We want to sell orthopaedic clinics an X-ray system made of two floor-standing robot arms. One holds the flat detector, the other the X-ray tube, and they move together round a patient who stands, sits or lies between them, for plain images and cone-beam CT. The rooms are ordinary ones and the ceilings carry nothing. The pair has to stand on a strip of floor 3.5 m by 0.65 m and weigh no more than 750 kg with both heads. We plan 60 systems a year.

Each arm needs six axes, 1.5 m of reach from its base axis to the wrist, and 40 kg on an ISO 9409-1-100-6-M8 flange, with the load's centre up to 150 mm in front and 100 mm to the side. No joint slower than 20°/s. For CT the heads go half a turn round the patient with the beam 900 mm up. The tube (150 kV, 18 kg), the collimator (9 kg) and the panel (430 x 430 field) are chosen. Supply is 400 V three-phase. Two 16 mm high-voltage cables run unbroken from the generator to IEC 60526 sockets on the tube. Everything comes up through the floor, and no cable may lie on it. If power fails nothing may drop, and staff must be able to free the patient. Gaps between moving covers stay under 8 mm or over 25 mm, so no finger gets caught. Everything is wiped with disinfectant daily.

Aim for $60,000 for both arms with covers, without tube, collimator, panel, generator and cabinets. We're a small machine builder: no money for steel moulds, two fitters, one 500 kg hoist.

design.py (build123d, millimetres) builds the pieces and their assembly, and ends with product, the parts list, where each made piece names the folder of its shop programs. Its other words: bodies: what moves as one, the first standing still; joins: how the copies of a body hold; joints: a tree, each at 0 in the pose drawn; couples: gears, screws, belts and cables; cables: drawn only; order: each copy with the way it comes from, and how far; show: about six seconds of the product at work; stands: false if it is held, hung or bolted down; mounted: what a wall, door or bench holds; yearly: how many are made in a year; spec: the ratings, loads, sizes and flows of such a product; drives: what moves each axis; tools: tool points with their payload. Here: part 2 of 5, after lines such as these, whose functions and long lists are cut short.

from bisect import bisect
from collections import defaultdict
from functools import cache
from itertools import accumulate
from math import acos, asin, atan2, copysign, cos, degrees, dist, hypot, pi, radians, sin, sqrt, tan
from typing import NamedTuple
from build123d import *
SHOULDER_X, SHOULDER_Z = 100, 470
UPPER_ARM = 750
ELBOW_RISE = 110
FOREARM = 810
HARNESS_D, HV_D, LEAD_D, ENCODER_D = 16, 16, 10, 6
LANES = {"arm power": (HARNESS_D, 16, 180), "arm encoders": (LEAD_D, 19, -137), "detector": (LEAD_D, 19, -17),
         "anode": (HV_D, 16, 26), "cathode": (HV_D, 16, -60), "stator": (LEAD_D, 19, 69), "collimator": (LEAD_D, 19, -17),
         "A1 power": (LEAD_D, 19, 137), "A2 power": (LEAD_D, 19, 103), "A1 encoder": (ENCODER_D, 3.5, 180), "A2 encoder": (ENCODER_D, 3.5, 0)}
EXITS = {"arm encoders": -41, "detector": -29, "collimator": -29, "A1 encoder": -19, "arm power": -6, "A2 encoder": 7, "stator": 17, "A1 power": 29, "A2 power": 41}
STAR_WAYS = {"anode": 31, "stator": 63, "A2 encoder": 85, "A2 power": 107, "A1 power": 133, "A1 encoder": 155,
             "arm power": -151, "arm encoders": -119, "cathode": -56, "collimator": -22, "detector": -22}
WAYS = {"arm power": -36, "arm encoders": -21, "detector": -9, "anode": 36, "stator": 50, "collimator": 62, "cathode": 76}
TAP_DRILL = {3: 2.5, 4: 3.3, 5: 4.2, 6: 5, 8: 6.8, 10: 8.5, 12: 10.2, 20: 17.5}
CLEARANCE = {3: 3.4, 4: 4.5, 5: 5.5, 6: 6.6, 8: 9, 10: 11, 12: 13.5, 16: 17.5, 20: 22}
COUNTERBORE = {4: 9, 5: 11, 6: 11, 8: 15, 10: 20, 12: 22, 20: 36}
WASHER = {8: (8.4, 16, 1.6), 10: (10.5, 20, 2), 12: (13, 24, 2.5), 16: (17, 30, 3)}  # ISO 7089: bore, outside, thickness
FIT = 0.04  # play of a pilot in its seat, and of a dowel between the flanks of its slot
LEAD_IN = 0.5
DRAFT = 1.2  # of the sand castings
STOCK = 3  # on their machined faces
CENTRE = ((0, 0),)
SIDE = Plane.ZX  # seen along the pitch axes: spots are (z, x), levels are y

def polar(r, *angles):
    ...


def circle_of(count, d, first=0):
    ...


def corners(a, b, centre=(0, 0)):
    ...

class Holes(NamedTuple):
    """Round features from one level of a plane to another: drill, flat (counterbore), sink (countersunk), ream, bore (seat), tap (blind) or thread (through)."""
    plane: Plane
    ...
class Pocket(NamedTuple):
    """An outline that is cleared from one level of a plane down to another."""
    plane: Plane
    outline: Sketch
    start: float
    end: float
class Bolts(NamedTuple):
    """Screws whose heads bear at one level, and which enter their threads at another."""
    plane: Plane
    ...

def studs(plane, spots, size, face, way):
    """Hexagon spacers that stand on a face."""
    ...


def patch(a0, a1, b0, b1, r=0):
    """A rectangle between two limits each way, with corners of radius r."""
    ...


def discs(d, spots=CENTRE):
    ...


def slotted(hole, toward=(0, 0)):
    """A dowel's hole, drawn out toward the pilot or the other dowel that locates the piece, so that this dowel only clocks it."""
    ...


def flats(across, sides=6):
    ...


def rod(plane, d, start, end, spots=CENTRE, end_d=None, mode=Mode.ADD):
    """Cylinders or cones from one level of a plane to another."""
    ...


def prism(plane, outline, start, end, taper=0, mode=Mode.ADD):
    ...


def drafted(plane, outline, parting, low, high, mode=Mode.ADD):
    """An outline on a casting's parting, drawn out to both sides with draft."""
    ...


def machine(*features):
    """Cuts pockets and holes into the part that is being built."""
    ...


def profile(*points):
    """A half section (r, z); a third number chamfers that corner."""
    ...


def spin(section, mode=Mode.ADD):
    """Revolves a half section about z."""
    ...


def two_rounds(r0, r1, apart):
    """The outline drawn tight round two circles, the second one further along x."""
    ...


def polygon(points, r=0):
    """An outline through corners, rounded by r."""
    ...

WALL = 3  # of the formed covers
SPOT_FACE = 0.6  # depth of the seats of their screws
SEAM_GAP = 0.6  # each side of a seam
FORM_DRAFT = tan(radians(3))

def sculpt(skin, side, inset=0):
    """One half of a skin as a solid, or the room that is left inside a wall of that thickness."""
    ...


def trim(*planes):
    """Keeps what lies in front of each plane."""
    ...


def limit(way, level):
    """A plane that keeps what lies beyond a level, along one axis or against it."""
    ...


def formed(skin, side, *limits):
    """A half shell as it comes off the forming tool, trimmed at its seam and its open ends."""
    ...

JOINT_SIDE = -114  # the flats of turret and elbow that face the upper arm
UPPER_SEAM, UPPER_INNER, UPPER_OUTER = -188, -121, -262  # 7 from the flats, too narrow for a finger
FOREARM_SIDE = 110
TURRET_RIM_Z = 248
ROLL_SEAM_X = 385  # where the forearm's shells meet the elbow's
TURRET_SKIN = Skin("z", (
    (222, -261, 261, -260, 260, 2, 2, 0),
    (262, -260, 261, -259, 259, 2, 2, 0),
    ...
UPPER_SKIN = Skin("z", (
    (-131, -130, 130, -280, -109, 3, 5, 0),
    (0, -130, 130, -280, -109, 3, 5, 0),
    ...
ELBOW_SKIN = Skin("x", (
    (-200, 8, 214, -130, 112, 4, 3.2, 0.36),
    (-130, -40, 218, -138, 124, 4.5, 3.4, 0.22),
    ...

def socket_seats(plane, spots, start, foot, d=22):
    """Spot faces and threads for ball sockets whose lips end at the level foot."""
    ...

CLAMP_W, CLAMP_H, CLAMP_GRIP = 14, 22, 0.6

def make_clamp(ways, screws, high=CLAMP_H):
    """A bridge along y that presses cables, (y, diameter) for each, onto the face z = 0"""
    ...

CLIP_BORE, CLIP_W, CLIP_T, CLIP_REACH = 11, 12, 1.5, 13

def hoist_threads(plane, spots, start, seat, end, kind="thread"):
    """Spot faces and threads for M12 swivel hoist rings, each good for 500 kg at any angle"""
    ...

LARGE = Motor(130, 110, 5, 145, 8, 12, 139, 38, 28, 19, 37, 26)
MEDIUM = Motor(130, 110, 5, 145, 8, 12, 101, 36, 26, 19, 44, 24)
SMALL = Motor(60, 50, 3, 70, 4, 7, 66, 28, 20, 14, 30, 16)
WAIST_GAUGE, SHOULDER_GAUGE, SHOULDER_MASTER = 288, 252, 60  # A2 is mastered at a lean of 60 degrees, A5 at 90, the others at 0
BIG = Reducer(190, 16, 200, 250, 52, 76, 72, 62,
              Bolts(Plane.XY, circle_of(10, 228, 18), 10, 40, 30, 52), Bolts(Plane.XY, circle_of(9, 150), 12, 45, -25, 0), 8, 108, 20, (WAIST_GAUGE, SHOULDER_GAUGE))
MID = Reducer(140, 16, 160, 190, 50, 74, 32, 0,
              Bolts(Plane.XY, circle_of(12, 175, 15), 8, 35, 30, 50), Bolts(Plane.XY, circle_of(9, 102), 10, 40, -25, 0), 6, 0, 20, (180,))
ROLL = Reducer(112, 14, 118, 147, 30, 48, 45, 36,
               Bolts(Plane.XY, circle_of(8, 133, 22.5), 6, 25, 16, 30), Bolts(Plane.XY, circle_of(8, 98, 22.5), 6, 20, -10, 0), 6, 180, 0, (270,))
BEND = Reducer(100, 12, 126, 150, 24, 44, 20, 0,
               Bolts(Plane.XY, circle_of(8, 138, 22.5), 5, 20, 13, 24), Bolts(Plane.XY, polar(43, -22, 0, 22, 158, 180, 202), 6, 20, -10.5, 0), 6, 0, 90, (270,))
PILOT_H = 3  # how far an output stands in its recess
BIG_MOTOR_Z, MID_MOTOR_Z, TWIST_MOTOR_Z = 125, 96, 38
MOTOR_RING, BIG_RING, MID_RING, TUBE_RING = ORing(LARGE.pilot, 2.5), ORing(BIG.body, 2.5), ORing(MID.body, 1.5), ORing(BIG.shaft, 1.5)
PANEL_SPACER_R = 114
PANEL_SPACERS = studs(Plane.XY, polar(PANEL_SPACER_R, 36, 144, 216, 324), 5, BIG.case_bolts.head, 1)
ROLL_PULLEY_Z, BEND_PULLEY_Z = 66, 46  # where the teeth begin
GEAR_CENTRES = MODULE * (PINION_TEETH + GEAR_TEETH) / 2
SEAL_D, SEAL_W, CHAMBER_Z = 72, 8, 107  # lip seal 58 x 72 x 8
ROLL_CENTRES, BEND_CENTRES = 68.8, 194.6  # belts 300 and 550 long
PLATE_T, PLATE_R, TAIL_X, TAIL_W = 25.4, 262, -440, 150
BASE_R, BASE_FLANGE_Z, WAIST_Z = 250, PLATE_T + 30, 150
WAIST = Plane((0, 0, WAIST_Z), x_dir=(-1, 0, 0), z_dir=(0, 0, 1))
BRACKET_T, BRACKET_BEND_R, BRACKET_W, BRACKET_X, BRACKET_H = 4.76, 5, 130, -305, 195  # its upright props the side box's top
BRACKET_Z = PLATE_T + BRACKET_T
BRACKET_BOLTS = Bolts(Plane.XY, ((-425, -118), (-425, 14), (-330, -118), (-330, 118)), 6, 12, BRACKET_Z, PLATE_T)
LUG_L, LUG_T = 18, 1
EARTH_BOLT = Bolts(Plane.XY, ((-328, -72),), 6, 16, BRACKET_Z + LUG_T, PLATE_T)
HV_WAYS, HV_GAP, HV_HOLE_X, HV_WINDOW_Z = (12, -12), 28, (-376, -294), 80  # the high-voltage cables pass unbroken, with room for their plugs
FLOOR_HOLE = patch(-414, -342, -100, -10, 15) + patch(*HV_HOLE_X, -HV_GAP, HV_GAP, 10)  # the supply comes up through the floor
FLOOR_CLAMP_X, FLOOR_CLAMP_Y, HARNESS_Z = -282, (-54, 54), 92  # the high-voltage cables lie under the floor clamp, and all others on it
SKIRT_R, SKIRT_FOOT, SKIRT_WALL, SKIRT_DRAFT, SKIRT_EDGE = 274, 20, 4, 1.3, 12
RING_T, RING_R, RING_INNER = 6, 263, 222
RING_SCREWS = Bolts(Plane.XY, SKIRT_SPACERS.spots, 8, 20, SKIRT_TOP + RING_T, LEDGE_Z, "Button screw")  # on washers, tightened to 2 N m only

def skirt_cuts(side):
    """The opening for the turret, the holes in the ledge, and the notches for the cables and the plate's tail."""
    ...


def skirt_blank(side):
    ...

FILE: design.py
def make_skirt(side):
    with BuildPart() as skirt:
        add(skirt_blank(side))
        machine(*skirt_cuts(side))
    return skirt.part


def make_ring_half():
    with BuildPart() as ring:
        with BuildSketch():
            Circle(RING_R)
            Circle(RING_INNER, mode=Mode.SUBTRACT)
            add(discs(CLEARANCE[8], RING_SCREWS.spots), mode=Mode.SUBTRACT)
            split(bisect_by=limit((0, 1, 0), 0.3))
        extrude(amount=RING_T)
    return ring.part


BOX_END, BOX_MOUTH, BOX_W, BOX_FOOT, BOX_TOP = -464, -217, 176, 22, 224
BOX_SLOPE, BOX_CORNER, BOX_EDGE = 11, 42, 24
BOX_FACE = Plane((BOX_END, 0, BOX_FOOT), x_dir=(0, 1, 0), z_dir=(cos(radians(BOX_SLOPE)), 0, -sin(radians(BOX_SLOPE))))  # y runs up the end wall, z inward
BOX_SCREWS = Bolts(BOX_FACE, ((-90, 52), (90, 52)), 4, 8, 0, WALL, "Button screw")
BOX_CUT = Pocket(Plane.XY, discs(2 * SKIRT_R - 4), BOX_TOP + 1, BOX_TOP - 45)


def box_form(inset=0, foot=BOX_FOOT):
    def outline(z):
        lean, draft = (z - BOX_FOOT) * tan(radians(BOX_SLOPE)), (z - BOX_FOOT) * FORM_DRAFT
        return BOX_END + lean + inset / cos(radians(BOX_SLOPE)), BOX_MOUTH + 70 - draft, BOX_W - inset - draft
    with BuildPart() as form:
        for z in (foot, BOX_TOP - inset):
            end, mouth, wide = outline(z)
            with BuildSketch(Plane.XY.offset(z)):
                add(polygon(((end, -wide), (mouth, -wide), (mouth, wide), (end, wide))))
        loft(ruled=True)
        fillet([e for e in form.edges() if abs(e.start_point().Z - e.end_point().Z) > 1], BOX_CORNER - inset)
        fillet(form.faces().sort_by(Axis.Z)[-1].edges(), BOX_EDGE - inset)
    return form.part


def box_blank():
    with BuildPart() as blank:
        add(box_form())
        add(box_form(WALL, BOX_FOOT - 1), mode=Mode.SUBTRACT)
        trim(limit((-1, 0, 0), BOX_MOUTH))
    return blank.part


def make_side_box():
    with BuildPart() as box:
        add(box_blank())
        machine(BOX_CUT, BOX_SCREWS.clear())
    return box.part


# ---------------------------------------------------------------- connector bracket and brake release board
BRACKET_LIP = 66  # up the side box's end wall
CONNECTOR_W, CONNECTOR_Z, BATTERY_Z = 55, HARNESS_Z + 18, 152
CONNECTOR_CUT = patch(-CONNECTOR_W - 1, CONNECTOR_W + 1, CONNECTOR_Z - 19, CONNECTOR_Z + 19, 3)  # for a heavy-duty housing of size 24B
CONNECTOR_BOLTS = Bolts(Plane.YZ, corners(65, 16, (0, CONNECTOR_Z)), 4, 8, BRACKET_X - BRACKET_T - 4, BRACKET_X - BRACKET_T)
BATTERY = (20, 56, 22, 72)
BATTERY_BOLTS = Bolts(Plane.YZ, ((-36, BATTERY_Z), (36, BATTERY_Z)), 4, 8, BRACKET_X - BRACKET_T - 4, BRACKET_X - BRACKET_T)
BOARD_L, BOARD_W, BOARD_T, BOARD_AT, BOARD_LIFT = 100, 80, 1.6, (-392, 80), 10  # the release pendant is plugged into it with the side box off
BOARD_HOLES, BOARD_PLUG = corners(45, 35), (12, 32)
BOARD_STUDS = Holes(Plane.XY, corners(45, 35, BOARD_AT), 3, BRACKET_Z, PLATE_T, "thread")
BOARD_SCREWS = Bolts(Plane.XY, BOARD_STUDS.spots, 3, 6, BRACKET_Z + BOARD_LIFT + BOARD_T, BRACKET_Z + BOARD_LIFT)
BRACKET_THREADS = (CONNECTOR_BOLTS.tapped(BRACKET_X), BATTERY_BOLTS.tapped(BRACKET_X), BOARD_STUDS, BOX_SCREWS.tapped(WALL + BRACKET_T))
BRACKET_HEEL = BOX_END + WALL / cos(radians(BOX_SLOPE)) + (PLATE_T - BOX_FOOT) * tan(radians(BOX_SLOPE))


def make_connector_bracket():
    lip = BOX_FACE.from_local_coords((0, BRACKET_LIP, WALL))
    with BuildPart() as bracket:
        with BuildSketch(Plane.XZ):
            with BuildLine():
                FilletPolyline((lip.X, lip.Z), (BRACKET_HEEL, PLATE_T), (BRACKET_X, PLATE_T), (BRACKET_X, PLATE_T + BRACKET_H), radius=BRACKET_BEND_R + BRACKET_T)
                offset(amount=BRACKET_T, side=Side.LEFT)
            make_face()
        extrude(amount=BRACKET_W, both=True)
        prism(Plane.XY, FLOOR_HOLE, PLATE_T, BRACKET_Z, mode=Mode.SUBTRACT)
        prism(Plane.YZ, CONNECTOR_CUT + patch(-HV_GAP, HV_GAP, 0, HV_WINDOW_Z, 10), BRACKET_X, BRACKET_X - BRACKET_T - BRACKET_BEND_R, mode=Mode.SUBTRACT)
        machine(BRACKET_BOLTS.clear(), EARTH_BOLT.clear(), *BRACKET_THREADS)
    return bracket.part


def make_connector():
    face = CONNECTOR_BOLTS.face
    with BuildPart() as connector:
        prism(Plane.YZ, patch(-CONNECTOR_W - 16, CONNECTOR_W + 16, CONNECTOR_Z - 22, CONNECTOR_Z + 22, 4), face, face - 4)
        prism(Plane.YZ, patch(-CONNECTOR_W, CONNECTOR_W, CONNECTOR_Z - 18, CONNECTOR_Z + 18, 3), face - 28, face + 12)
        prism(Plane.YZ, patch(3 - CONNECTOR_W, CONNECTOR_W - 3, CONNECTOR_Z - 15, CONNECTOR_Z + 15, 2), face - 28, face - 10, mode=Mode.SUBTRACT)
        machine(CONNECTOR_BOLTS.clear())
    return connector.part


RING_NUT_T = 5


def make_ring_nut(thread, across):
    with BuildPart() as nut:
        prism(Plane.XY, flats(across) - discs(thread), 0, RING_NUT_T)
    return nut.part


def make_earth_lug():
    with BuildPart() as lug:
        prism(Plane.XY, discs(12) + patch(-2.5, 2.5, -LUG_L, 0) - discs(6.4), 0, LUG_T)
        prism(Plane.XY, patch(-2.5, 2.5, -LUG_L, 8 - LUG_L), LUG_T, 5)
    return lug.part


def make_brake_board():
    with BuildPart() as board:
        with BuildSketch():
            Rectangle(BOARD_L, BOARD_W)
            add(discs(3.2, BOARD_HOLES), mode=Mode.SUBTRACT)
        extrude(amount=BOARD_T)
    return board.part


# ---------------------------------------------------------------- turret
HUB_Y = -BIG_MOTOR_Z  # the plane in which the upper arm is bolted to both reducers
SHOULDER = Plane((SHOULDER_X, HUB_Y, SHOULDER_Z), x_dir=(0, 0, -1), z_dir=(0, 1, 0))
DRUM_R, SHOULDER_DRUM_R, TURRET_TOP = 134, 129, 590
MOTOR_AT = ((GEAR_CENTRES, 0),)
BIG_MOTOR_BOLTS = LARGE.bolts(Plane.XY, BIG_MOTOR_Z, 20)._replace(spots=corners(*polar(LARGE.circle / 2, 45)[0], MOTOR_AT[0]))
# A1 has one plug to fill and one to vent; A2 has one high in its chamber, which vents it and sets the level. All are set in thread sealant.
GREASE_PLUGS = tuple(Holes(Plane.XY, polar(75, *angles), 10, CHAMBER_Z, BIG_MOTOR_Z + 6, "thread") for angles in ((90, 270), (180,)))
DRAIN_AT, DRAIN_Y = (WAIST_Z + BIG.length + 6, 0), DRUM_R - 3  # at the foot of the A1 chamber
SHOULDER_DRAIN = Holes(SHOULDER, ((BIG.flange / 2 + 5.5, 0),), 10, BIG.seat + 8, BIG.length - 2, "tap")  # A2 is filled and drained under its pinion, past the rim of the reducer
# The dome hangs on a ball stud at its top post while two screws go into the others, through key holes in the shoulder panels
DOME_POST_D, DOME_SPOTS, WEB_BACK = 28, ((320, 205), (555, 175), (300, -205)), -26
DOME_SCREWS = Bolts(SIDE, DOME_SPOTS[::2], 5, 30, WEB_BACK + 5, 0)
TURRET_HOISTS = ((555, 25), (480, 211))  # they carry the turret with its drives, or with a third leg to the elbow the whole arm
PANEL_SPACER_L, LONG_SPACER_L = 16, 50
STAR_D, STAR_T, STAR_EAR, BAND_W, BAND_T = 72, 18, 5, 12, 1.5
STAR_SPACERS = studs(SIDE, tuple((SHOULDER_Z, SHOULDER_X + x) for x in (-46, 46)), 5, 0, -1)
STAR_BOLTS = Bolts(SIDE, STAR_SPACERS.spots, 5, 12, LONG_SPACER_L + STAR_EAR, LONG_SPACER_L)


def gear_chamber(plane, gauge, plugs):
    """Seats of reducer, seal and motor, the same for A1 and A2."""
    return (
        Pocket(plane, discs(2 * DRUM_R + 12), BIG.seat - 6, BIG.seat),
        *BIG_RING.seat(plane, BIG.seat, CHAMBER_Z),
        Holes(plane, CENTRE, SEAL_D, CHAMBER_Z, CHAMBER_Z + SEAL_W, "bore"),
        Holes(plane, CENTRE, BIG.hollow, CHAMBER_Z + SEAL_W, BIG_MOTOR_Z + 7, "bore"),
        BIG.case_bolts.on(plane).tapped(), slotted(BIG.case_dowel(plane)), BIG.gauge(plane, BIG.seat, BIG.seat + 32, gauge),
        BIG.gauge(plane, BIG_MOTOR_Z + 6, BIG.seat + 30, gauge)._replace(d=TAP_DRILL[10], kind="flat"),
        Pocket(plane, patch(GEAR_CENTRES - 66, GEAR_CENTRES + 67, -67, 67, 7), BIG_MOTOR_Z + 7, BIG_MOTOR_Z),
        *MOTOR_RING.seat(plane, BIG_MOTOR_Z, BIG_MOTOR_Z - LARGE.pilot_h - 1, MOTOR_AT),
        Holes(plane, MOTOR_AT, 50, BIG_MOTOR_Z - LARGE.pilot_h - 1, BIG.length, "bore"),
        BIG_MOTOR_BOLTS.on(plane).tapped(), plugs._replace(plane=plane),
    )


TURRET_CUTS = (
    *gear_chamber(WAIST, WAIST_GAUGE, GREASE_PLUGS[0]), *gear_chamber(SHOULDER, SHOULDER_GAUGE, GREASE_PLUGS[1]), *socket_seats(SIDE, DOME_SPOTS[1:2], STOCK + 1, 0, DOME_POST_D + 3),
    Holes(SIDE, DOME_SCREWS.spots, DOME_POST_D + 3, STOCK + 1, 0, "flat"), Holes(SIDE, DOME_SCREWS.spots, CLEARANCE[5], 0, DOME_SCREWS.head), DOME_SCREWS.sunk(WEB_BACK - 1),
    *hoist_threads(SIDE, TURRET_HOISTS, STOCK + 1, 0, -22, "tap"),
    Holes(SIDE, STAR_SPACERS.spots, 22, STOCK + 1, 0, "flat"), STAR_SPACERS.tapped(),
    Holes(SIDE, (DRAIN_AT,), 22, DRUM_R + 5, DRAIN_Y, "flat"), Holes(SIDE, (DRAIN_AT,), 10, DRAIN_Y, DRAIN_Y - 13, "tap"),
    Holes(SIDE, (DRAIN_AT,), TAP_DRILL[10], DRAIN_Y, BIG.body / 2 - 1),
    Holes(SHOULDER, SHOULDER_DRAIN.spots, CLEARANCE[10], BIG.seat, SHOULDER_DRAIN.start, "flat"), SHOULDER_DRAIN,
)


def waist_drum():
    foot, top = WAIST_Z + BIG.seat, WAIST_Z + BIG_MOTOR_Z
    with BuildPart() as drum:
        rod(Plane.XY, 2 * DRUM_R, foot - 8, top + 8)
        rod(WAIST, 172, BIG_MOTOR_Z - 22, BIG_MOTOR_Z + 8, MOTOR_AT)
        rod(WAIST, 172, BIG_MOTOR_Z - 22, BIG.seat + 8, MOTOR_AT, 70)
        drafted(SIDE, patch(foot - 5, top + 5, -300, 300, 5), STOCK, -140, 140, Mode.INTERSECT)
    return drum.part


def waist_core():
    """With a print at each end."""
    with BuildPart() as core:
        rod(WAIST, BIG.body - 8, CHAMBER_Z - STOCK, BIG.seat - 45)
        rod(WAIST, 50, CHAMBER_Z - STOCK, BIG_MOTOR_Z + 35)
    return core.part


def turret_pattern():
    """Two drums square to each other, joined by a ribbed pedestal, parted across the shoulder's axis."""
    axis = ((SHOULDER_Z, SHOULDER_X),)
    front = HUB_Y + BIG.seat - STOCK
    with BuildPart() as casting:
        add(waist_drum())
        prism(SIDE, discs(2 * SHOULDER_DRUM_R, axis) & patch(0, TURRET_TOP, -300, 300), STOCK, front, DRAFT)
        prism(SIDE, polygon(((262, 30), (222, 112), (222, 132), (312, 224), (420, 218), (420, 30)), 8), STOCK, -26, DRAFT)
        prism(SIDE, polygon(((262, 32), (262, 52), (400, 52), (400, 32)), 5), STOCK, front + 6, DRAFT)
        prism(SIDE, polygon(((230, 108), (222, 128), (428, 214), (436, 194)), 5), STOCK, front + 6, DRAFT)
        prism(SIDE, patch(SHOULDER_Z - GEAR_CENTRES - 36, 400, 40, SHOULDER_X + 37, 24), STOCK, front + 8, DRAFT)
        prism(SIDE, polygon(((332, 110), (332, 158), (400, 186), (400, 110)), 5), STOCK, front + 7, DRAFT)
        prism(SIDE, polygon(((262, -194), (300, -224), (320, -212), (316, -186), (262, -180)), 6), STOCK, -26, DRAFT)
        rod(SIDE, BIG.body - 6, front, HUB_Y + CHAMBER_Z - STOCK, axis, BIG.body - 10, Mode.SUBTRACT)
    return casting.part


def turret_casting():
    with BuildPart() as casting:
        add(turret_pattern())
        add(waist_core(), mode=Mode.SUBTRACT)
    return casting.part


def make_turret():
    with BuildPart() as turret:
        add(turret_casting())
        machine(*TURRET_CUTS)
    return turret.part


def star_way(name):
    """x and z of a cable in the star, from the A2 axis; it stands proud of the rim by what the band squeezes."""
    return polar((STAR_D - LANES[name][0]) / 2 + CLAMP_GRIP, STAR_WAYS[name])[0]


def make_cable_star():
    """The cables are laid into its open ways from the side, and a band round it grips them, so that the twists of A1 and A2 stay apart."""
    face = Plane((SHOULDER_X, STAR_BOLTS.face, SHOULDER_Z), x_dir=(1, 0, 0), z_dir=(0, -1, 0))
    with BuildPart() as star:
        rod(face, STAR_D, 0, -STAR_T)
        prism(face, patch(-54, 54, -7, 7, 5), 0, -STAR_EAR)
        for name, angle in STAR_WAYS.items():
            with BuildSketch(face):
                with PolarLocations(hypot(*star_way(name)) + STAR_D / 4, 1, angle):
                    SlotCenterToCenter(STAR_D / 2, LANES[name][0])
            extrude(amount=-STAR_T, mode=Mode.SUBTRACT)
        machine(STAR_BOLTS.clear())
    return star.part


def make_star_band():
    """DIN 3017 worm-drive band with a rubber lining"""
    r = STAR_D / 2
    with BuildPart() as band:
        rod(Plane.XY, STAR_D + 2 * BAND_T, 0, BAND_W)
        prism(Plane.XY, patch(r - 2, r + 11, -10, 10, 2), 0, BAND_W)
        rod(SIDE, 8, 10, 18, ((BAND_W / 2, r + 6),))
        rod(Plane.XY, STAR_D, 0, BAND_W, mode=Mode.SUBTRACT)
    return band.part


TURRET_RIM = ((0, 0, 1), TURRET_RIM_Z)
# A key reaches the dome's screws by a hole in the front panel's flat, and by a slot in the rear one's slope
KEY_HOLES = {1: Holes(SIDE, DOME_SCREWS.spots[:1], CLEARANCE[5], JOINT_SIDE - WALL, JOINT_SIDE + WALL + 1),
             -1: Pocket(SIDE, Pos(*DOME_SCREWS.spots[1]) * patch(-7, 7, -11, 11, 6), -170, -131)}
PANEL_SCREWS = Bolts(SHOULDER, PANEL_SPACERS.spots, 5, 10, JOINT_SIDE - HUB_Y + SPOT_FACE, JOINT_SIDE - HUB_Y + WALL, "Button screw")


def make_dome():
    return formed(TURRET_SKIN, 1, TURRET_RIM)


def panel_blank(way):
    return formed(TURRET_SKIN, -1, TURRET_RIM, ((way, 0, 0), SHOULDER_X + way * SEAM_GAP))


def panel_cuts(way):
    spots = tuple(p for p in PANEL_SCREWS.spots if (SHOULDER.from_local_coords(p).X - SHOULDER_X) * way > 0)
    return (Pocket(SHOULDER, discs(BIG.body + 4), PANEL_SCREWS.head - 2, PANEL_SCREWS.face + 2), *screw_holes(PANEL_SCREWS._replace(spots=spots)), KEY_HOLES[way],
            *(BIG.gauge(SHOULDER, PANEL_SCREWS.head - 2, PANEL_SCREWS.face + 1, SHOULDER_GAUGE)._replace(d=11, kind="drill"),) * (way > 0))


def screw_holes(screws):
    """Holes through a formed shell, spot-faced because the wall on the side away from the tool varies."""
    return (Holes(screws.plane, screws.spots, CLEARANCE[5], screws.head, screws.head + screws.way * (WALL + 1)),
            Holes(screws.plane, screws.spots, 11, screws.head - 2 * screws.way, screws.head, "flat"))


def make_panel(way):
    with BuildPart() as panel:
        add(panel_blank(way))
        machine(*panel_cuts(way))
    return panel.part


GLUE_GAP, POST_D = 0.15, 20


def make_post(skin, side, spot, foot, d=POST_D, blunt=0):
    """A post with an insert, bonded inside a shell in a fixture that holds the shell by its trimmed rim and the posts by their inserts"""
    with BuildPart() as post:
        rod(SIDE, d, skin.seam, skin.seam + side * 260, (spot,), 2 * d)
        add(sculpt(skin, side, WALL + GLUE_GAP), mode=Mode.INTERSECT)
        if blunt:
            trim(limit((0, -1, 0), post.part.bounding_box().max.Y - blunt))
        if foot != skin.seam:
            rod(SIDE, d, foot, skin.seam, (spot,))
        rod(SIDE, 6, foot, foot + side * 18, (spot,), mode=Mode.SUBTRACT)
    return post.part


# ---------------------------------------------------------------- upper arm
LOWER_HUB = Plane((0, HUB_Y, 0), x_dir=(0, 0, -1), z_dir=(0, 1, 0))
UPPER_HUB = Plane((0, HUB_Y, UPPER_ARM), x_dir=(0, 0, 1), z_dir=(0, 1, 0))
ARM_PARTING, ARM_FLOOR, ARM_RIM, ARM_WALL = -131, -143, -216, 12
LOWER_HUB_R, UPPER_HUB_R = 105, 80
UPPER_SCREWS = Bolts(SIDE, ((235, 14), (400, 14), (565, 14)), 5, 40, UPPER_INNER - SPOT_FACE, UPPER_INNER - WALL, "Button screw")
UPPER_POST_Y = -152
BEAM_Z, BEAM_BACK, CORE_WINDOW = (112, 653), 10, 50  # the closed hollow between two bulkheads, its outer wall, and the windows in that
# The beam's upper bulkhead stands back where the hose sweeps and the coil opens; from it a solid plate runs on to the hub.
HEAD_PLATE_Y, BULKHEAD = (-126, -146), ((641, -150), (641, -62), (665, -14), (667, 30), (695, 67), (760, 110))
# Between the two ends of the hose's sweep a buttress lies on that plate; the hub's boss is level with it, and screws and drum are sunk in the boss.
BUTTRESS_Y, BUTTRESS = -156, ((600, -24), (UPPER_ARM, -24), (UPPER_ARM, 40), (690, 120), (600, 120))
ARM_HOIST, ARM_HOIST_T = ((634, 14),), 26
DRUM_D, DRUM_H, DRUM_WALL, DRUM_FLOOR = 66, 90, 4, 6  # the harness winds round it
DRUM_SCREW = Bolts(UPPER_HUB, CENTRE, 8, 20, MID.output_bolts.head - DRUM_FLOOR, MID.output_bolts.head)
CLAMP_Z, CLAMP_X, CLAMP_Y = (310, 500), (-52, 14, 91), ARM_RIM - 5
CLAMP_BOLTS = Bolts(SIDE, tuple((z, x) for z in CLAMP_Z for x in CLAMP_X), 5, 30, CLAMP_Y - CLAMP_H, CLAMP_Y)
ARM_GAUGES = (BIG.gauge(LOWER_HUB, ARM_PARTING - HUB_Y, -14, SHOULDER_GAUGE - SHOULDER_MASTER), MID.gauge(UPPER_HUB, HEAD_PLATE_Y[0] - HUB_Y, -13))


def arm_outline(inset=0):
    """Both hubs, and the bowed beam between them."""
    low, high = LOWER_HUB_R - inset, UPPER_HUB_R - inset
    with BuildSketch() as outline:
        with BuildLine():
            foot = CenterArc((0, 0), low, 90, 200)
            head = CenterArc((UPPER_ARM, 0), high, -90, 175)
            ThreePointArc(foot @ 1, (400, -68 + inset), head @ 0)
            ThreePointArc(head @ 1, (400, 105 - inset), foot @ 0)
        make_face()
    return outline.sketch


def upper_arm_pattern():
    """The beam, with a well over the lower hub; over the upper one it is cut away, to leave room for the harness."""
    ends, (inner, outer) = ((0, 0), (UPPER_ARM, 0)), HEAD_PLATE_Y
    head = polygon((*BULKHEAD, (900, 110), (900, -150)), 30)
    with BuildSketch() as trough:
        add(head - polygon(BUTTRESS, 10))
        fillet(trough.vertices().sort_by_distance(BUTTRESS[0]).filter_by(lambda v: abs(v.Y - BUTTRESS[0][1]) < 0.01)[0], 8)
    with BuildPart() as pattern:
        prism(SIDE, arm_outline(), ARM_PARTING, ARM_RIM, DRAFT)
        prism(SIDE, arm_outline(ARM_WALL) & patch(-200, BEAM_Z[0] - ARM_WALL + 1, -200, 200), ARM_RIM, ARM_FLOOR, DRAFT, Mode.SUBTRACT)
        for outline, floor, r in ((head, BUTTRESS_Y, 12), (trough.sketch, outer, 5)):
            with BuildPart(mode=Mode.SUBTRACT) as room:
                prism(SIDE, outline, ARM_RIM, floor, DRAFT)
                fillet(room.faces().sort_by(Axis.Y)[-1].edges(), r)
        prism(Plane.YZ, polygon(((ARM_RIM - 50, 640), (BUTTRESS_Y, 696), (BUTTRESS_Y, 850), (ARM_RIM - 50, 850)), 30), -130, 130, mode=Mode.SUBTRACT)
        prism(SIDE, patch(BEAM_Z[1] - 60, UPPER_ARM - 30, -58, 70, 10), ARM_PARTING, inner, DRAFT)
        rod(SIDE, 192, ARM_FLOOR, HUB_Y - 25 - STOCK, ends[:1], 190)
        rod(SIDE, 148, ARM_FLOOR, BUTTRESS_Y, ends[1:], 132)
        for z in CLAMP_Z:
            prism(SIDE, patch(z - 9, z + 9, CLAMP_X[0] - 8, CLAMP_X[-1] + 7, 5), ARM_RIM, CLAMP_Y - STOCK, DRAFT)
        for spot, r in zip(ends, (LOWER_HUB_R, UPPER_HUB_R)):
            rod(SIDE, 2 * r - 1, ARM_PARTING, HUB_Y + 5 + STOCK, (spot,), 2 * r - 2)
        rod(SIDE, 26, ARM_PARTING, UPPER_SCREWS.face + STOCK, UPPER_SCREWS.spots, 24)
    return pattern.part


def upper_arm_core():
    """It stands on three prints, whose windows the shell's posts use."""
    back = ARM_RIM + BEAM_BACK
    with BuildSketch() as hollow:
        add(arm_outline(ARM_WALL) & polygon(((BEAM_Z[0], -150), *((z - ARM_WALL, x) for z, x in BULKHEAD[:3]), (BEAM_Z[1], 150), (BEAM_Z[0], 150))))
        fillet(hollow.vertices(), 10)
    with BuildPart() as core:
        prism(SIDE, hollow.sketch, back, ARM_FLOOR, DRAFT)
        rod(SIDE, 34, ARM_FLOOR, UPPER_POST_Y - STOCK, UPPER_SCREWS.spots, 32, Mode.SUBTRACT)
        for z, x in ARM_HOIST:
            prism(SIDE, patch(z - 15, z + 40, x - 15, x + 15, 12), back, ARM_RIM + ARM_HOIST_T, DRAFT, Mode.SUBTRACT)
        rod(SIDE, CORE_WINDOW, back, ARM_RIM - 35, UPPER_SCREWS.spots, CORE_WINDOW - 4)
    return core.part


def upper_arm_casting():
    return upper_arm_pattern() - upper_arm_core()


def hub_cuts(plane, unit, r):
    head = unit.output_bolts.head
    return (Pocket(plane, discs(2 * r + 10), 5 + STOCK, 5), Holes(plane, CENTRE, unit.output, 5, 0, "bore"),
            Holes(plane, unit.output_bolts.spots, CLEARANCE[unit.output_bolts.size], 0, head), slotted(unit.output_dowel(plane)))

UPPER_ARM_CUTS = (
    *hub_cuts(LOWER_HUB, BIG, LOWER_HUB_R), Pocket(LOWER_HUB, discs(178), BIG.output_bolts.head - STOCK - 1, BIG.output_bolts.head), *hub_cuts(UPPER_HUB, MID, UPPER_HUB_R),
    *(Holes(UPPER_HUB, spots, d + 2, BUTTRESS_Y - HUB_Y, MID.output_bolts.head, "flat") for spots, d in ((MID.output_bolts.spots, WASHER[10][1]), (CENTRE, DRUM_D))), DRUM_SCREW.tapped(),
    *hoist_threads(SIDE, ARM_HOIST, ARM_RIM - 1, ARM_RIM + 1.5, ARM_RIM + ARM_HOIST_T + 1),
    Holes(LOWER_HUB, CENTRE, 64, 0, BIG.output_bolts.head, "bore"),
    Holes(SIDE, UPPER_SCREWS.spots, 30, UPPER_SCREWS.face + STOCK, UPPER_SCREWS.face, "flat"),
    Holes(SIDE, UPPER_SCREWS.spots, 36, UPPER_POST_Y - STOCK, UPPER_POST_Y, "flat"),
    Holes(SIDE, UPPER_SCREWS.spots, CLEARANCE[5], UPPER_SCREWS.face, UPPER_POST_Y),
    Pocket(SIDE, patch(-125, 860, -125, 125, 10), CLAMP_Y - STOCK, CLAMP_Y), CLAMP_BOLTS.tapped(), *ARM_GAUGES,
)


def make_upper_arm():
    with BuildPart() as arm:
        add(upper_arm_casting())
        machine(*UPPER_ARM_CUTS)
    return arm.part


def make_coil_drum():
    r, bore = DRUM_D / 2, CLEARANCE[8] / 2
    with BuildPart() as drum:
        spin(profile((bore, 0), (r, 0, LEAD_IN), (r, DRUM_H, 2), (r - DRUM_WALL, DRUM_H), (r - DRUM_WALL, DRUM_FLOOR, 4), (bore, DRUM_FLOOR)))
    return drum.part


def make_cable_clamp():
    return make_clamp([(x, LANES[name][0]) for name, x in WAYS.items()], CLAMP_X)


def make_floor_clamp():
    return make_clamp([(y, HV_D) for y in HV_WAYS], FLOOR_CLAMP_Y, HARNESS_Z - PLATE_T)


def make_harness_clamp():
    return make_clamp(sorted({(y, LANES[name][0]) for name, y in EXITS.items()}), FLOOR_CLAMP_Y)


# The hose travels with the elbow in a slot round the head of the inner shell.
GATE_Y, GATE_SILL, GATE_POST, GATE_W, GATE_R, GATE_Z = -141, 4, 6, 11, 105, 714
# Down the rear flank the slot runs on deeper, where the hose's bend lies with A3 at its backward end
TAIL_GATE_X, TAIL_GATE_Y, TAIL_GATE_Z = -97, -127, 626
BRUSH_GAP = (-8, 50)
UPPER_INNER_CUTS = (
    Pocket(SIDE, discs(2 * LOWER_HUB_R + 6), UPPER_INNER + 1, UPPER_INNER - 20),
    Pocket(SIDE, discs(2 * UPPER_HUB_R + 6, ((UPPER_ARM, 0),)), UPPER_INNER + 1, UPPER_INNER - 18),
    # notches for the two gauge pins, and two through which the shoulder panels' screws are reached
    Pocket(SIDE, discs(14, polar(PANEL_SPACER_R, 92, 268)), UPPER_INNER + 1, UPPER_INNER - 22),
    *(Pocket(hole.plane, discs(14, hole.spots), UPPER_INNER - HUB_Y + 1, -2) for hole in ARM_GAUGES),
    *screw_holes(UPPER_SCREWS),
    Pocket(SIDE, patch(GATE_Z, UPPER_ARM + 130, -130, 130, 10), UPPER_SEAM - 1, GATE_Y),
    Pocket(SIDE, patch(TAIL_GATE_Z, GATE_Z, -130, -70, 10), UPPER_SEAM - 1, TAIL_GATE_Y),
)


def make_upper_inner_shell():
    with BuildPart() as shell:
        add(formed(UPPER_SKIN, 1))
        machine(*UPPER_INNER_CUTS)
    return shell.part


def gate_band(outer, inner, front, rear=GLUE_GAP):
    """A band between two radii over the head of the upper arm, which ends so far short of the slot's ends."""
    with BuildSketch() as band:
        for r, mode in ((outer, Mode.ADD), (inner, Mode.SUBTRACT)):
            add(discs(2 * r, ((UPPER_ARM, 0),)) + patch(GATE_Z - 1, UPPER_ARM, -r, r), mode=mode)
        add(patch(0, GATE_Z + front, 0, 200) + patch(0, GATE_Z + rear, -200, 0), mode=Mode.SUBTRACT)
    return band.sketch


def make_hose_gate():
    """A black sill that is bonded into the slot, with a post at its front end."""
    with BuildPart() as gate:
        prism(SIDE, gate_band(GATE_R, GATE_R - GATE_W, GLUE_GAP), UPPER_SEAM + SEAM_GAP, GATE_Y - GLUE_GAP)
        prism(SIDE, gate_band(GATE_R + 5, GATE_R - GATE_W - 5, GATE_POST, 0), UPPER_SEAM, GATE_Y - GATE_SILL, mode=Mode.SUBTRACT)
    return gate.part


def make_tail_gate():
    """The sill and the end post of the slot's rear part."""
    with BuildPart() as gate:
        prism(Plane.YZ, patch(UPPER_SEAM + SEAM_GAP, TAIL_GATE_Y - GLUE_GAP, TAIL_GATE_Z + GLUE_GAP, GATE_Z - GLUE_GAP)
              - patch(UPPER_SEAM - 10, TAIL_GATE_Y - GATE_SILL, TAIL_GATE_Z + GATE_POST, UPPER_ARM, 1), TAIL_GATE_X, TAIL_GATE_X + GATE_W)
    return gate.part


def make_tail_brush():
    sill, ends = TAIL_GATE_Y - GATE_SILL, (TAIL_GATE_Z + GATE_POST + 1, GATE_Z - 1)
    with BuildPart() as brush:
        prism(SIDE, patch(*ends, TAIL_GATE_X + 1, TAIL_GATE_X + 2.5), sill, UPPER_SEAM + SEAM_GAP)
        prism(SIDE, patch(*ends, TAIL_GATE_X, TAIL_GATE_X + 7), sill, sill - 1.5)
    return brush.part


def make_brush_strip():
    sill = GATE_Y - GATE_SILL
    with BuildPart() as brush:
        prism(SIDE, gate_band(GATE_R - 4, GATE_R - 5.5, 7), sill, UPPER_SEAM + SEAM_GAP)
        prism(SIDE, polygon([(UPPER_ARM + z, x) for z, x in CENTRE + polar(150, *BRUSH_GAP)]), sill, UPPER_SEAM, mode=Mode.SUBTRACT)
        prism(SIDE, gate_band(GATE_R - 2, GATE_R - 9, 7), sill, sill - 1.5)
    return brush.part


# The tube's four cables leave by a notch that is open toward the seam, so that the shell lifts off them
CABLE_GATE_X, CABLE_GATE_Y, CABLE_GATE_Z = (98, 119), -244, (572, 668)
CABLE_NOTCH = Pocket(SIDE, patch(*CABLE_GATE_Z, 60, 140, 10), UPPER_SEAM + 1, CABLE_GATE_Y)


def make_cable_gate():
    """A black frame that lines the notch."""
    low, high = CABLE_GATE_Z[0] + GLUE_GAP, CABLE_GATE_Z[1] - GLUE_GAP
    with BuildPart() as gate:
        prism(Plane.YZ, patch(CABLE_GATE_Y + GLUE_GAP, 0, low, high) - patch(CABLE_GATE_Y + 4, 0, low + 5, high - 5, 6), *CABLE_GATE_X)
        trim(limit((0, -1, 0), UPPER_SEAM - SEAM_GAP))
    return gate.part


# axis, radius, and the angles from the top between which the shell is open; at the shoulder a land and a thin rib cross the slot
SLOTS = {"shoulder": (0, 114, ((90, 138), (160, 177), (186, 200))), "elbow": (UPPER_ARM, 87, ((8, 100),))}
SLOT_W, SLOT_FRAME = 13, 2.5


def slot(z, r, openings, width=SLOT_W):
    with BuildSketch() as outline:
        for first, last in openings:
            with BuildLine(mode=Mode.PRIVATE):
                middle = CenterArc((z, 0), r, first, last - first)
            SlotArc(middle, width)
    return outline.sketch


UPPER_OUTER_CUTS = tuple(Pocket(SIDE, slot(z, r, [opening]), UPPER_OUTER - 1, UPPER_SEAM - 12) for z, r, openings in SLOTS.values() for opening in openings)


def make_upper_outer_shell(*notches):
    with BuildPart() as shell:
        add(formed(UPPER_SKIN, -1))
        machine(*UPPER_OUTER_CUTS, *notches)
    return shell.part


def make_slot_insert(name):
    """The dark strip that closes a slot, sunk within a frame; at the elbow it is flush with the shell's inside as far out as the harness moves."""
    z, r, openings = SLOTS[name]
    whole, wide = [(openings[0][0], openings[-1][1])], SLOT_W - 2 * GLUE_GAP
    back = ARM_RIM - (2 if name == "shoulder" else 9)
    with BuildPart() as insert:
        prism(SIDE, slot(z, r, whole, wide), back, UPPER_OUTER)
        add(sculpt(UPPER_SKIN, -1, 0.4), mode=Mode.INTERSECT)
        with BuildPart(mode=Mode.SUBTRACT):
            prism(SIDE, slot(z, r, openings, wide - 2 * SLOT_FRAME), back, UPPER_OUTER)
            add(sculpt(UPPER_SKIN, -1, 1.2), mode=Mode.SUBTRACT)
        with BuildPart(mode=Mode.SUBTRACT):
            if name == "elbow":
                rod(SIDE, 2 * r + SLOT_W / 2, back, UPPER_OUTER, ((z, 0),))
                add(sculpt(UPPER_SKIN, -1, WALL), mode=Mode.INTERSECT)
            else:
                prism(SIDE, slot(z, r, whole, SLOT_W + 2) - slot(z, r, openings, wide - GLUE_GAP), back, UPPER_OUTER)
                add(sculpt(UPPER_SKIN, -1, WALL + GLUE_GAP), mode=Mode.SUBTRACT)
    return insert.part


# ---------------------------------------------------------------- elbow
ELBOW = Plane((0, HUB_Y, 0), x_dir=(0, 0, 1), z_dir=(0, 1, 0))
ROLL_X = 295  # the face of the A4 output
ROLL_PLANE = Plane((ROLL_X, 0, ELBOW_RISE), x_dir=(0, 0, -1), z_dir=(-1, 0, 0))
WEB_Y, PAD_Y, ELBOW_POST_Y = -36, -38, -72
MID_MOTOR_BOLTS = MEDIUM.bolts(ELBOW, MID_MOTOR_Z, 25)
ELBOW_SCREWS = Bolts(SIDE, ((120, -98), (104, 120), (-6, 136)), 5, 50, JOINT_SIDE + SPOT_FACE, JOINT_SIDE + WALL, "Button screw")
ELBOW_BACK_Y, ELBOW_HOLLOW_Y, ELBOW_TOP, ELBOW_WINDOWS = -86, (-50, -76), 182, ((126, 198), (46, 176))
# Two ribs brace the A4 bulkhead against the beam: z of each, x of its toe on the beam, and y of its tip on the bulkhead. The lower one passes behind the belt.
RIB_T, ELBOW_RIBS = 10, ((175, 196, 40), (45, 216, 0))
ELBOW_PLUGS = Holes(ELBOW, polar(73, 90, 270), 10, MID_MOTOR_Z, MID.length + 2, "thread")  # with the forearm upright, one fills and drains and one vents
JUNCTION_X, JUNCTION_Z, JUNCTION_TOP, COLLAR = (-64, -22), (100, 200), 60, 12
JUNCTION_BOLTS = Bolts(SIDE, ((150, -73), (150, 0)), 4, 12, PAD_Y + 4, PAD_Y)
# y, z and size of each keyed socket. In: for each motor an M17 of 7 poles, 630 V 14 A, and one of 17 poles for the encoders; their plugs are 22 across.
# Out: M12, M-coded with 6 poles, 630 V 8 A, for motor and brake; their plugs are 15 across, and pass 10 or more from the fixing screw's head.
JUNCTION_SOCKETS = {"A3 feed": (-16, 186, 17), "A4 feed": (12, 186, 17), "arm encoders": (40, 186, 17), "A5 feed": (-2, 160, 17), "A6 feed": (26, 160, 17),
                    "A6 power": (-18, 134, 12), "A6 encoder": (4, 134, 12), "A5 power": (26, 134, 12), "A5 encoder": (48, 134, 12),
                    "A4 encoder": (-18, 112, 12), "A3 power": (4, 112, 12), "A4 power": (26, 112, 12), "A3 encoder": (48, 112, 12)}
HATCH_Z, HATCH_FOOT, HATCH_SPOTS = 192, ELBOW_TOP - 2, ((178, -63), (226, -63))
HATCH_SCREWS = Bolts(Plane.XY, HATCH_SPOTS, 5, 20, HATCH_FOOT + 11, HATCH_FOOT)  # sunk in the top of the hatch
ELBOW_HOIST, ELBOW_HOIST_Z = ((202, -63),), 156  # under the hatch; a hoist takes the forearm's weight here before a brake is released
PLATE_SHEET, ANGLE_R = 4.76, 5  # motor plates
ROLL_MOTOR_X, ROLL_MOTOR_Y = 202, 8
ROLL_MOTOR_Z = ELBOW_RISE - sqrt(ROLL_CENTRES ** 2 - ROLL_MOTOR_Y ** 2)
ROLL_MOTOR = Plane((ROLL_MOTOR_X, ROLL_MOTOR_Y, ROLL_MOTOR_Z), x_dir=(0, 1, 0), z_dir=(-1, 0, 0))
ROLL_MOTOR_BOLTS = SMALL.bolts(ROLL_MOTOR, 0, 12)
ANGLE_W, ANGLE_X, ANGLE_TOP = 52, 160, 44
ANGLE_BOLTS = Bolts(SIDE, ((ROLL_MOTOR_Z - 41, 174), (ROLL_MOTOR_Z + 41, 174)), 6, 16, PAD_Y + PLATE_SHEET, PAD_Y)
TENSION = 4  # length of the slots that tighten the belts
# Corrugated hose NW 29: its bore of 29 takes the three cables, which lie in a circle of 27.
HOSE_AT, HOSE_D, HOSE_HOLE, HOSE_SLANT = (148, 82), 34.5, 52, Vector(0.45, 0.85, 0.27).normalized()


def elbow_pattern():
    """The A3 drum and the A4 bulkhead, joined by a box beam and parted at its inner face."""
    seat, bulkhead = HUB_Y + MID.seat - STOCK, ROLL_X - ROLL.seat
    beam = polygon(((-76, 58), (-16, 190), (42, 254), (ELBOW_TOP, 254), (ELBOW_TOP, 160), (124, 104), (92, 28)), 8)
    web = polygon(((60, 30), (166, 14), (166, -84), (124, -122), (20, -98)), 8)
    with BuildPart() as pattern:
        drafted(SIDE, patch(ELBOW_RISE - 81, ELBOW_RISE + 81, bulkhead - 21, bulkhead + 4, 4), WEB_Y, -90, 90)
        prism(ROLL_PLANE, Rot(0, 0, 90) * two_rounds(86, 86, 14), 0, 70, mode=Mode.INTERSECT)
        prism(SIDE, beam, WEB_Y, ELBOW_BACK_Y, DRAFT)
        rod(SIDE, 210, seat, ELBOW_BACK_Y, end_d=212, mode=Mode.SUBTRACT)
        prism(SIDE, web, WEB_Y, WEB_Y - 16, DRAFT)
        for z, toe, tip in ELBOW_RIBS:
            with BuildPart():
                prism(SIDE, patch(z - RIB_T / 2, z + RIB_T / 2, toe, bulkhead - 10), WEB_Y, tip, DRAFT)
                prism(Plane.XY, polygon(((toe, WEB_Y), (bulkhead - 19, tip), (toe, tip))), z - RIB_T, z + RIB_T, mode=Mode.SUBTRACT)
        rod(SIDE, 206, WEB_Y, seat, end_d=203)
        rod(SIDE, 192, WEB_Y, HUB_Y + MID_MOTOR_Z + STOCK, end_d=188)
        rod(SIDE, 33, WEB_Y, ELBOW_SCREWS.face - STOCK, ELBOW_SCREWS.spots, 27)
        rod(SIDE, MID.body - 6, seat, HUB_Y + MID.length - 2, end_d=MID.body - 8, mode=Mode.SUBTRACT)
    return pattern.part


def elbow_core():
    """The beam's hollow, on two prints."""
    hollow = polygon(((18, 116), (18, 150), (-3, 168), (-3, 188), (46, 238), (171, 238), (171, 219), (ELBOW_HOIST_Z, 214), (ELBOW_HOIST_Z, 190), (171, 185),
                      (171, 165), (148, 144), (92, 144), (72, 116)), 6)
    with BuildPart() as core:
        prism(SIDE, hollow, ELBOW_HOLLOW_Y[1], ELBOW_HOLLOW_Y[0], DRAFT)
        rod(SIDE, 42, ELBOW_HOLLOW_Y[1], ELBOW_BACK_Y - 28, ELBOW_WINDOWS, 39)
    return core.part


def elbow_casting():
    return elbow_pattern() - elbow_core()


ELBOW_CUTS = (
    Pocket(ELBOW, discs(214), ELBOW_BACK_Y - HUB_Y, MID.seat),
    *MID_RING.seat(ELBOW, MID.seat, ELBOW_PLUGS.end), MID.case_bolts.on(ELBOW).tapped(), slotted(MID.case_dowel(ELBOW)), MID.gauge(ELBOW, MID.seat, MID_MOTOR_Z),
    Pocket(ELBOW, discs(198), MID_MOTOR_Z + STOCK, MID_MOTOR_Z), *MOTOR_RING.seat(ELBOW, MID_MOTOR_Z, MID_MOTOR_Z - MEDIUM.pilot_h - 1),
    Holes(ELBOW, CENTRE, 40, MID_MOTOR_Z - MEDIUM.pilot_h - 1, MID.length + 1, "bore"), MID_MOTOR_BOLTS.tapped(), ELBOW_PLUGS,
    Pocket(ROLL_PLANE, discs(184), ROLL.seat - 5, ROLL.seat),
    Holes(ROLL_PLANE, CENTRE, ROLL.body, ROLL.seat, ROLL.seat + 22, "bore"), ROLL.case_bolts.on(ROLL_PLANE).tapped()._replace(end=ROLL.seat + 13),
    slotted(ROLL.case_dowel(ROLL_PLANE)), ROLL.gauge(ROLL_PLANE, ROLL.seat, ROLL.seat + 14),
    Pocket(SIDE, patch(ROLL_MOTOR_Z - ANGLE_W - 5, ROLL_MOTOR_Z + ANGLE_W + 5, ANGLE_X - 18, 212, 10), WEB_Y + 1, PAD_Y), ANGLE_BOLTS.tapped(ELBOW_HOLLOW_Y[0] - 2),
    Pocket(SIDE, patch(JUNCTION_Z[0] - 3, JUNCTION_Z[1], JUNCTION_X[0] - 20, 40, 7), WEB_Y + 1, PAD_Y), JUNCTION_BOLTS.tapped()._replace(end=PAD_Y - 9.2),
    Holes(SIDE, ELBOW_SCREWS.spots, 30, ELBOW_SCREWS.face - STOCK, ELBOW_SCREWS.face, "flat"),
    Holes(SIDE, ELBOW_SCREWS.spots, 22, WEB_Y + 1, ELBOW_POST_Y, "flat"), ELBOW_SCREWS._replace(head=ELBOW_SCREWS.face).clear(ELBOW_POST_Y),
    Pocket(Plane.XY, patch(145, 241, ELBOW_BACK_Y - 12, WEB_Y + 12, 10), ELBOW_TOP + 1, HATCH_FOOT), HATCH_SCREWS.tapped(169),
    Holes(Plane.XY, ELBOW_HOIST, 12, HATCH_FOOT, ELBOW_HOIST_Z - 2, "thread"),
)


def make_elbow_housing():
    with BuildPart() as housing:
        add(elbow_casting())
        machine(*ELBOW_CUTS)
    return housing.part


def make_junction_box():
    rear, front = JUNCTION_X
    (z, first), (_, last) = JUNCTION_BOLTS.spots
    with BuildPart() as box:
        prism(SIDE, patch(*JUNCTION_Z, rear, front, 4), PAD_Y, JUNCTION_TOP)
        prism(SIDE, patch(z - 8, z + 8, first - 6, last + 6, 3), PAD_Y, JUNCTION_BOLTS.head)
        for y, z, d in JUNCTION_SOCKETS.values():
            rod(Plane.YZ, d, front, front + COLLAR, ((y, z),))
            prism(Plane.YZ, discs(d - 3, ((y, z),)) - patch(y - 1, y + 1, z + d / 2 - 2.5, z + d), front + COLLAR, front + 5, mode=Mode.SUBTRACT)
        machine(JUNCTION_BOLTS.clear())
    return box.part


def make_motor_angle():
    face = ROLL_MOTOR_X + PLATE_SHEET
    with BuildPart() as angle:
        with BuildSketch(Plane.XY.offset(ROLL_MOTOR_Z)):
            with BuildLine():
                FilletPolyline((ANGLE_X, PAD_Y), (face, PAD_Y), (face, ANGLE_TOP), radius=ANGLE_R + PLATE_SHEET)
                offset(amount=PLATE_SHEET, side=Side.LEFT)
            make_face()
        extrude(amount=ANGLE_W, both=True)
        with BuildSketch(SIDE.offset(PAD_Y)):
            with Locations(*ANGLE_BOLTS.spots):
                SlotCenterToCenter(TENSION, CLEARANCE[6])
        extrude(amount=PLATE_SHEET, mode=Mode.SUBTRACT)
        rod(ROLL_MOTOR, SMALL.pilot + 0.4, 0, -PLATE_SHEET, mode=Mode.SUBTRACT)
        machine(ROLL_MOTOR_BOLTS.tapped(-PLATE_SHEET))
    return angle.part


ELBOW_END = ((-1, 0, 0), ROLL_SEAM_X - 1)
HATCH_EDGES = ((1, 0, 0), HOSE_AT[1] + SEAM_GAP), ((0, 0, 1), HATCH_Z + SEAM_GAP)
ELBOW_INNER_CUTS = (
    Pocket(SIDE, discs(200), JOINT_SIDE - 1, JOINT_SIDE + 22), Pocket(SIDE, discs(HOSE_HOLE, (HOSE_AT,)), JOINT_SIDE - 1, JOINT_SIDE + 6), *screw_holes(ELBOW_SCREWS),
    Pocket(Plane.XY, patch(HOSE_AT[1] - SEAM_GAP, ROLL_SEAM_X + 25, JOINT_SIDE - 25, 25, 10), 220, HATCH_Z - SEAM_GAP),
    Pocket(SIDE, patch(HOSE_AT[0] + 22, HATCH_Z + 2, HOSE_AT[1] - SEAM_GAP, HOSE_AT[1] + 1.6, 1), JOINT_SIDE - 0.5, JOINT_SIDE + 5.5),
)


def make_elbow_inner_shell():
    with BuildPart() as shell:
        add(formed(ELBOW_SKIN, -1, ELBOW_END))
        machine(*ELBOW_INNER_CUTS)
    return shell.part


def make_elbow_outer_shell():
    return formed(ELBOW_SKIN, 1, ELBOW_END)


HATCH_HOLES = Holes(Plane.XY, HATCH_SPOTS, COUNTERBORE[5], HATCH_Z + 20, HATCH_Z + 1)


def hatch_blank():
    with BuildPart() as blank:
        add(formed(ELBOW_SKIN, -1, ELBOW_END))
        trim(*(limit(*edge) for edge in HATCH_EDGES))
    return blank.part


def make_elbow_hatch():
    """The strip of cover above the grommet, under which the harness is reached."""
    with BuildPart() as hatch:
        add(hatch_blank())
        machine(HATCH_HOLES)
    return hatch.part


def make_hatch_block():
    """Bonded under the hatch; two screws draw it onto the elbow housing"""
    (first, y), (last, _) = HATCH_SPOTS
    with BuildPart() as block:
        prism(Plane.XY, patch(first - 12, last + 12, y - 12, y + 20, 6), HATCH_FOOT, 230)
        add(sculpt(ELBOW_SKIN, -1, WALL + GLUE_GAP), mode=Mode.INTERSECT)
        machine(HATCH_SCREWS.sunk(HATCH_HOLES.start), HATCH_SCREWS.clear())
    return block.part


# ---------------------------------------------------------------- forearm, with its origin at the wrist's centre
FORK_X = -290
TUBE_L = FOREARM - ROLL_X + FORK_X
FOREARM_PLANE = Plane((ROLL_X - FOREARM, 0, 0), x_dir=(0, 0, -1), z_dir=(-1, 0, 0))
FOREARM_D, FOREARM_BORE, FOREARM_FLANGE, FOREARM_PILOT = 80, 63.5, 120, 72
FORK_BOLTS = Bolts(Plane.XY, circle_of(8, 98, 22.5), 6, 20, 10 - TUBE_L, -TUBE_L)
LINER_D, LINER_BORE, LINER_FLANGE, LINER_T, LINER_END = 34, 29, 70, 3, ROLL_PULLEY_Z + 19
FOREARM_TUBE = profile((FOREARM_BORE / 2, -LINER_T, LEAD_IN), (LINER_FLANGE / 2, -LINER_T), (LINER_FLANGE / 2, 0, LEAD_IN),
                       (ROLL.output / 2, 0), (ROLL.output / 2, PILOT_H, LEAD_IN), (FOREARM_FLANGE / 2, PILOT_H, LEAD_IN),
                       (FOREARM_FLANGE / 2, -TUBE_L, LEAD_IN), (FOREARM_PILOT / 2 - FIT / 2, -TUBE_L), (FOREARM_PILOT / 2 - FIT / 2, -TUBE_L - 4, LEAD_IN), (FOREARM_BORE / 2, -TUBE_L - 4, 1))
FORK_DOWEL = ROLL.output_dowel(Plane.XY)._replace(start=-TUBE_L, end=FORK_BOLTS.head)
FORK_PIN = ROLL.output_dowel(FOREARM_PLANE.offset(-TUBE_L))
# At the zero of A4 a pin in the flange's rim lies against the gauge pin.
INDEX_ANGLE = ROLL.gauges[0] - degrees(asin(ROLL.pin / hypot(*ROLL.case_bolts.spots[0])))
ROLL_INDEX = Holes(Plane.YZ.rotated((0, 0, INDEX_ANGLE)), ((0, -5),), ROLL.pin, FOREARM_FLANGE / 2, FOREARM_FLANGE / 2 - 9, "ream")
FOREARM_HOLES = (Holes(Plane.XY, ROLL.output_bolts.spots, CLEARANCE[6], 0, ROLL.output_bolts.head), Holes(Plane.XY, FORK_BOLTS.spots, CLEARANCE[6], -TUBE_L, FORK_BOLTS.head),
                 FORK_DOWEL, ROLL_INDEX)
FOREARM_SLOT = slotted(ROLL.output_dowel(Plane.XY)._replace(end=ROLL.output_bolts.head - 1))
ROLL_SLEEVE = profile((LINER_BORE / 2, -LINER_T, 1.5), (LINER_FLANGE / 2 - 0.1, -LINER_T, LEAD_IN), (LINER_FLANGE / 2 - 0.1, 0), (LINER_D / 2, 0),
                      (LINER_D / 2, LINER_END, LEAD_IN), (LINER_BORE / 2, LINER_END, 1.5))
WAIST_FILLET = 3


def make_forearm_tube():
    with BuildPart() as tube:
        spin(FOREARM_TUBE)
        with BuildSketch(Plane.XZ):
            add(patch(FOREARM_D / 2, FOREARM_FLANGE, FORK_BOLTS.head, ROLL.output_bolts.head, WAIST_FILLET))
        revolve(axis=Axis.Z, mode=Mode.SUBTRACT)
        machine(FOREARM_SLOT, *FOREARM_HOLES)
    return tube.part


def make_roll_sleeve():
    """Turns with the forearm, and keeps the leads off the A4 input shaft."""
    with BuildPart() as sleeve:
        spin(ROLL_SLEEVE)
    return sleeve.part


BEND_PLANE = Plane((0, 44, 0), x_dir=(-1, 0, 0), z_dir=(0, 1, 0))
CHEEK_Y, SUPPORT_Y, FORK_H, FORK_WALL_Z, FORK_MOUTH = 82, -66, 59, 50, -122
BEND_MOTOR_Y = 74
BEND_MOTOR = Plane((-BEND_CENTRES, BEND_MOTOR_Y, 0), x_dir=(-1, 0, 0), z_dir=(0, -1, 0))
BEND_MOTOR_BOLTS = SMALL.bolts(BEND_MOTOR, 0, 12)
MOTOR_PLATE_BOLTS = Bolts(SIDE, corners(FORK_WALL_Z, 24, (0, -BEND_CENTRES)), 5, 16, BEND_MOTOR_Y + PLATE_SHEET, BEND_MOTOR_Y)
SUPPORT_BOLTS = Bolts(SIDE, corners(FORK_WALL_Z, 55, (0, -187)), 6, 20, -CHEEK_Y + 7, SUPPORT_Y)
SUPPORT_DOWELS = Holes(SIDE, ((FORK_WALL_Z, -180), (-FORK_WALL_Z, -180)), 6, -CHEEK_Y, SUPPORT_Y, "ream")
PAD_D, PAD_T = 22, 5  # bonded behind each countersink
FOREARM_SPACER_L = FOREARM_SIDE - WALL - PAD_T - CHEEK_Y
FOREARM_SPOTS = ((0, -100), (-26, -258), (26, -258))  # the shells' screws are white and flush
GUARD_BOLTS = Bolts(SIDE, ((-18, -110), (18, -110)), 5, 25, -CHEEK_Y, SUPPORT_Y)


def forearm_spacers(side):
    return studs(SIDE, FOREARM_SPOTS, 4, side * CHEEK_Y, -side)


def forearm_screws(side):
    return Bolts(SIDE, FOREARM_SPOTS, 4, 16, side * FOREARM_SIDE, side * (FOREARM_SIDE - WALL), "Sunk screw")


def fork_casting():
    """A cheek with two walls and an end flange, drawn from the cheek's outer face."""
    top, tip, inner = CHEEK_Y + STOCK, SUPPORT_Y - STOCK, BEND_PLANE.origin.Y + BEND.seat - STOCK
    with BuildPart() as casting:
        prism(SIDE, polygon(((-FORK_H, FORK_X), (FORK_H, FORK_X), (FORK_H, -20), (-FORK_H, -20)), 4), top, inner, DRAFT)
        rod(SIDE, BEND.flange + 3, top, inner, end_d=BEND.flange + 2)
        prism(SIDE, patch(-FORK_H - 3, FORK_H + 3, FORK_X - 5.5, FORK_X + 20, 6), top, tip, DRAFT)
        for way in (1, -1):
            prism(SIDE, patch(way * FORK_WALL_Z - 10, way * FORK_WALL_Z + 10, FORK_X, FORK_MOUTH, 6), top, tip, DRAFT)
        rod(SIDE, BEND.body - 10, top, inner, end_d=BEND.body - 8, mode=Mode.SUBTRACT)
        prism(SIDE, patch(-35, 35, -BEND_CENTRES - 47, -BEND_CENTRES + 37, 6), inner, top, DRAFT, Mode.SUBTRACT)
    return casting.part


FORK_CUTS = (
    Pocket(SIDE, patch(-95, 95, FORK_X - 20, 95, 10), CHEEK_Y + STOCK, CHEEK_Y),
    Pocket(SIDE, patch(-80, 80, -BEND_CENTRES - 41, -BEND_CENTRES + 41, 10), CHEEK_Y, BEND_MOTOR_Y), MOTOR_PLATE_BOLTS.tapped(),
    Pocket(SIDE, patch(-80, 80, FORK_X - 20, FORK_MOUTH + 15, 10), SUPPORT_Y - STOCK, SUPPORT_Y), SUPPORT_BOLTS.tapped(),
    SUPPORT_DOWELS._replace(start=SUPPORT_Y, end=SUPPORT_Y + 10),
    Pocket(BEND_PLANE, discs(BEND.flange + 16), BEND.seat - STOCK, BEND.seat), slotted(BEND.case_dowel(BEND_PLANE)), BEND.gauge(BEND_PLANE, BEND.seat, CHEEK_Y - BEND_PLANE.origin.Y),
    Holes(BEND_PLANE, CENTRE, BEND.body, BEND.seat, CHEEK_Y - BEND_PLANE.origin.Y, "bore"), BEND.case_bolts.on(BEND_PLANE).tapped(CHEEK_Y - BEND_PLANE.origin.Y),
    Pocket(Plane.YZ, patch(-85, 100, -80, 80, 10), FORK_X - 6, FORK_X),
    Holes(Plane.YZ, CENTRE, FOREARM_PILOT, FORK_X, FORK_X + 21, "bore"), FORK_BOLTS.on(FOREARM_PLANE).tapped(),
    FORK_PIN, forearm_spacers(1).tapped(),
)


def make_wrist_fork():
    with BuildPart() as fork:
        add(fork_casting())
        machine(*FORK_CUTS)
    return fork.part


def make_motor_plate():
    with BuildPart() as plate:
        with BuildSketch():
            RectangleRounded(74, 2 * FORK_H, 5)
            Circle(SMALL.pilot / 2 + 0.2, mode=Mode.SUBTRACT)
            with Locations(*corners(24, FORK_WALL_Z)):
                SlotCenterToCenter(TENSION, CLEARANCE[5], mode=Mode.SUBTRACT)
        extrude(amount=-PLATE_SHEET)
        machine(BEND_MOTOR_BOLTS.on(Plane.XY).tapped(-PLATE_SHEET))
    return plate.part


PIVOT_D, PIVOT_BORE, BEARING_D, BEARING_W, BEARING_Y = 30, 24, 42, 7, -46  # ball bearing 6806, tight on the pivot and floating in the wrist
PIVOT_BODY, PIVOT_FLANGE, BEARING_GRIP, BEARING_SPLIT = 33.5, 55, 0.015, 33.8
PIVOT_BOLTS = Bolts(SIDE, circle_of(3, 46, 90), 4, 12, -CHEEK_Y - 4, -CHEEK_Y)
PIVOT_LINER_BORE = 21
PIVOT_LINER = profile((PIVOT_LINER_BORE / 2, PIVOT_BOLTS.head - 2, 1.5), (16, PIVOT_BOLTS.head - 2, LEAD_IN), (16, PIVOT_BOLTS.head), (PIVOT_BORE / 2 + 0.04, PIVOT_BOLTS.head),
                      (PIVOT_BORE / 2 + 0.04, BEARING_Y + 0.5, 0.3), (PIVOT_LINER_BORE / 2, BEARING_Y + 0.5, 0.8))
SUPPORT_CLIP = Bolts(SIDE, ((-29, -60),), 5, 10, -CHEEK_Y - CLIP_T, -CHEEK_Y, "Button screw")
SUPPORT_OUTLINE = polygon(((-FORK_H, -272), (FORK_H, -272), (FORK_H, -100), (24, 34), (-24, 34), (-FORK_H, -100)), 14)
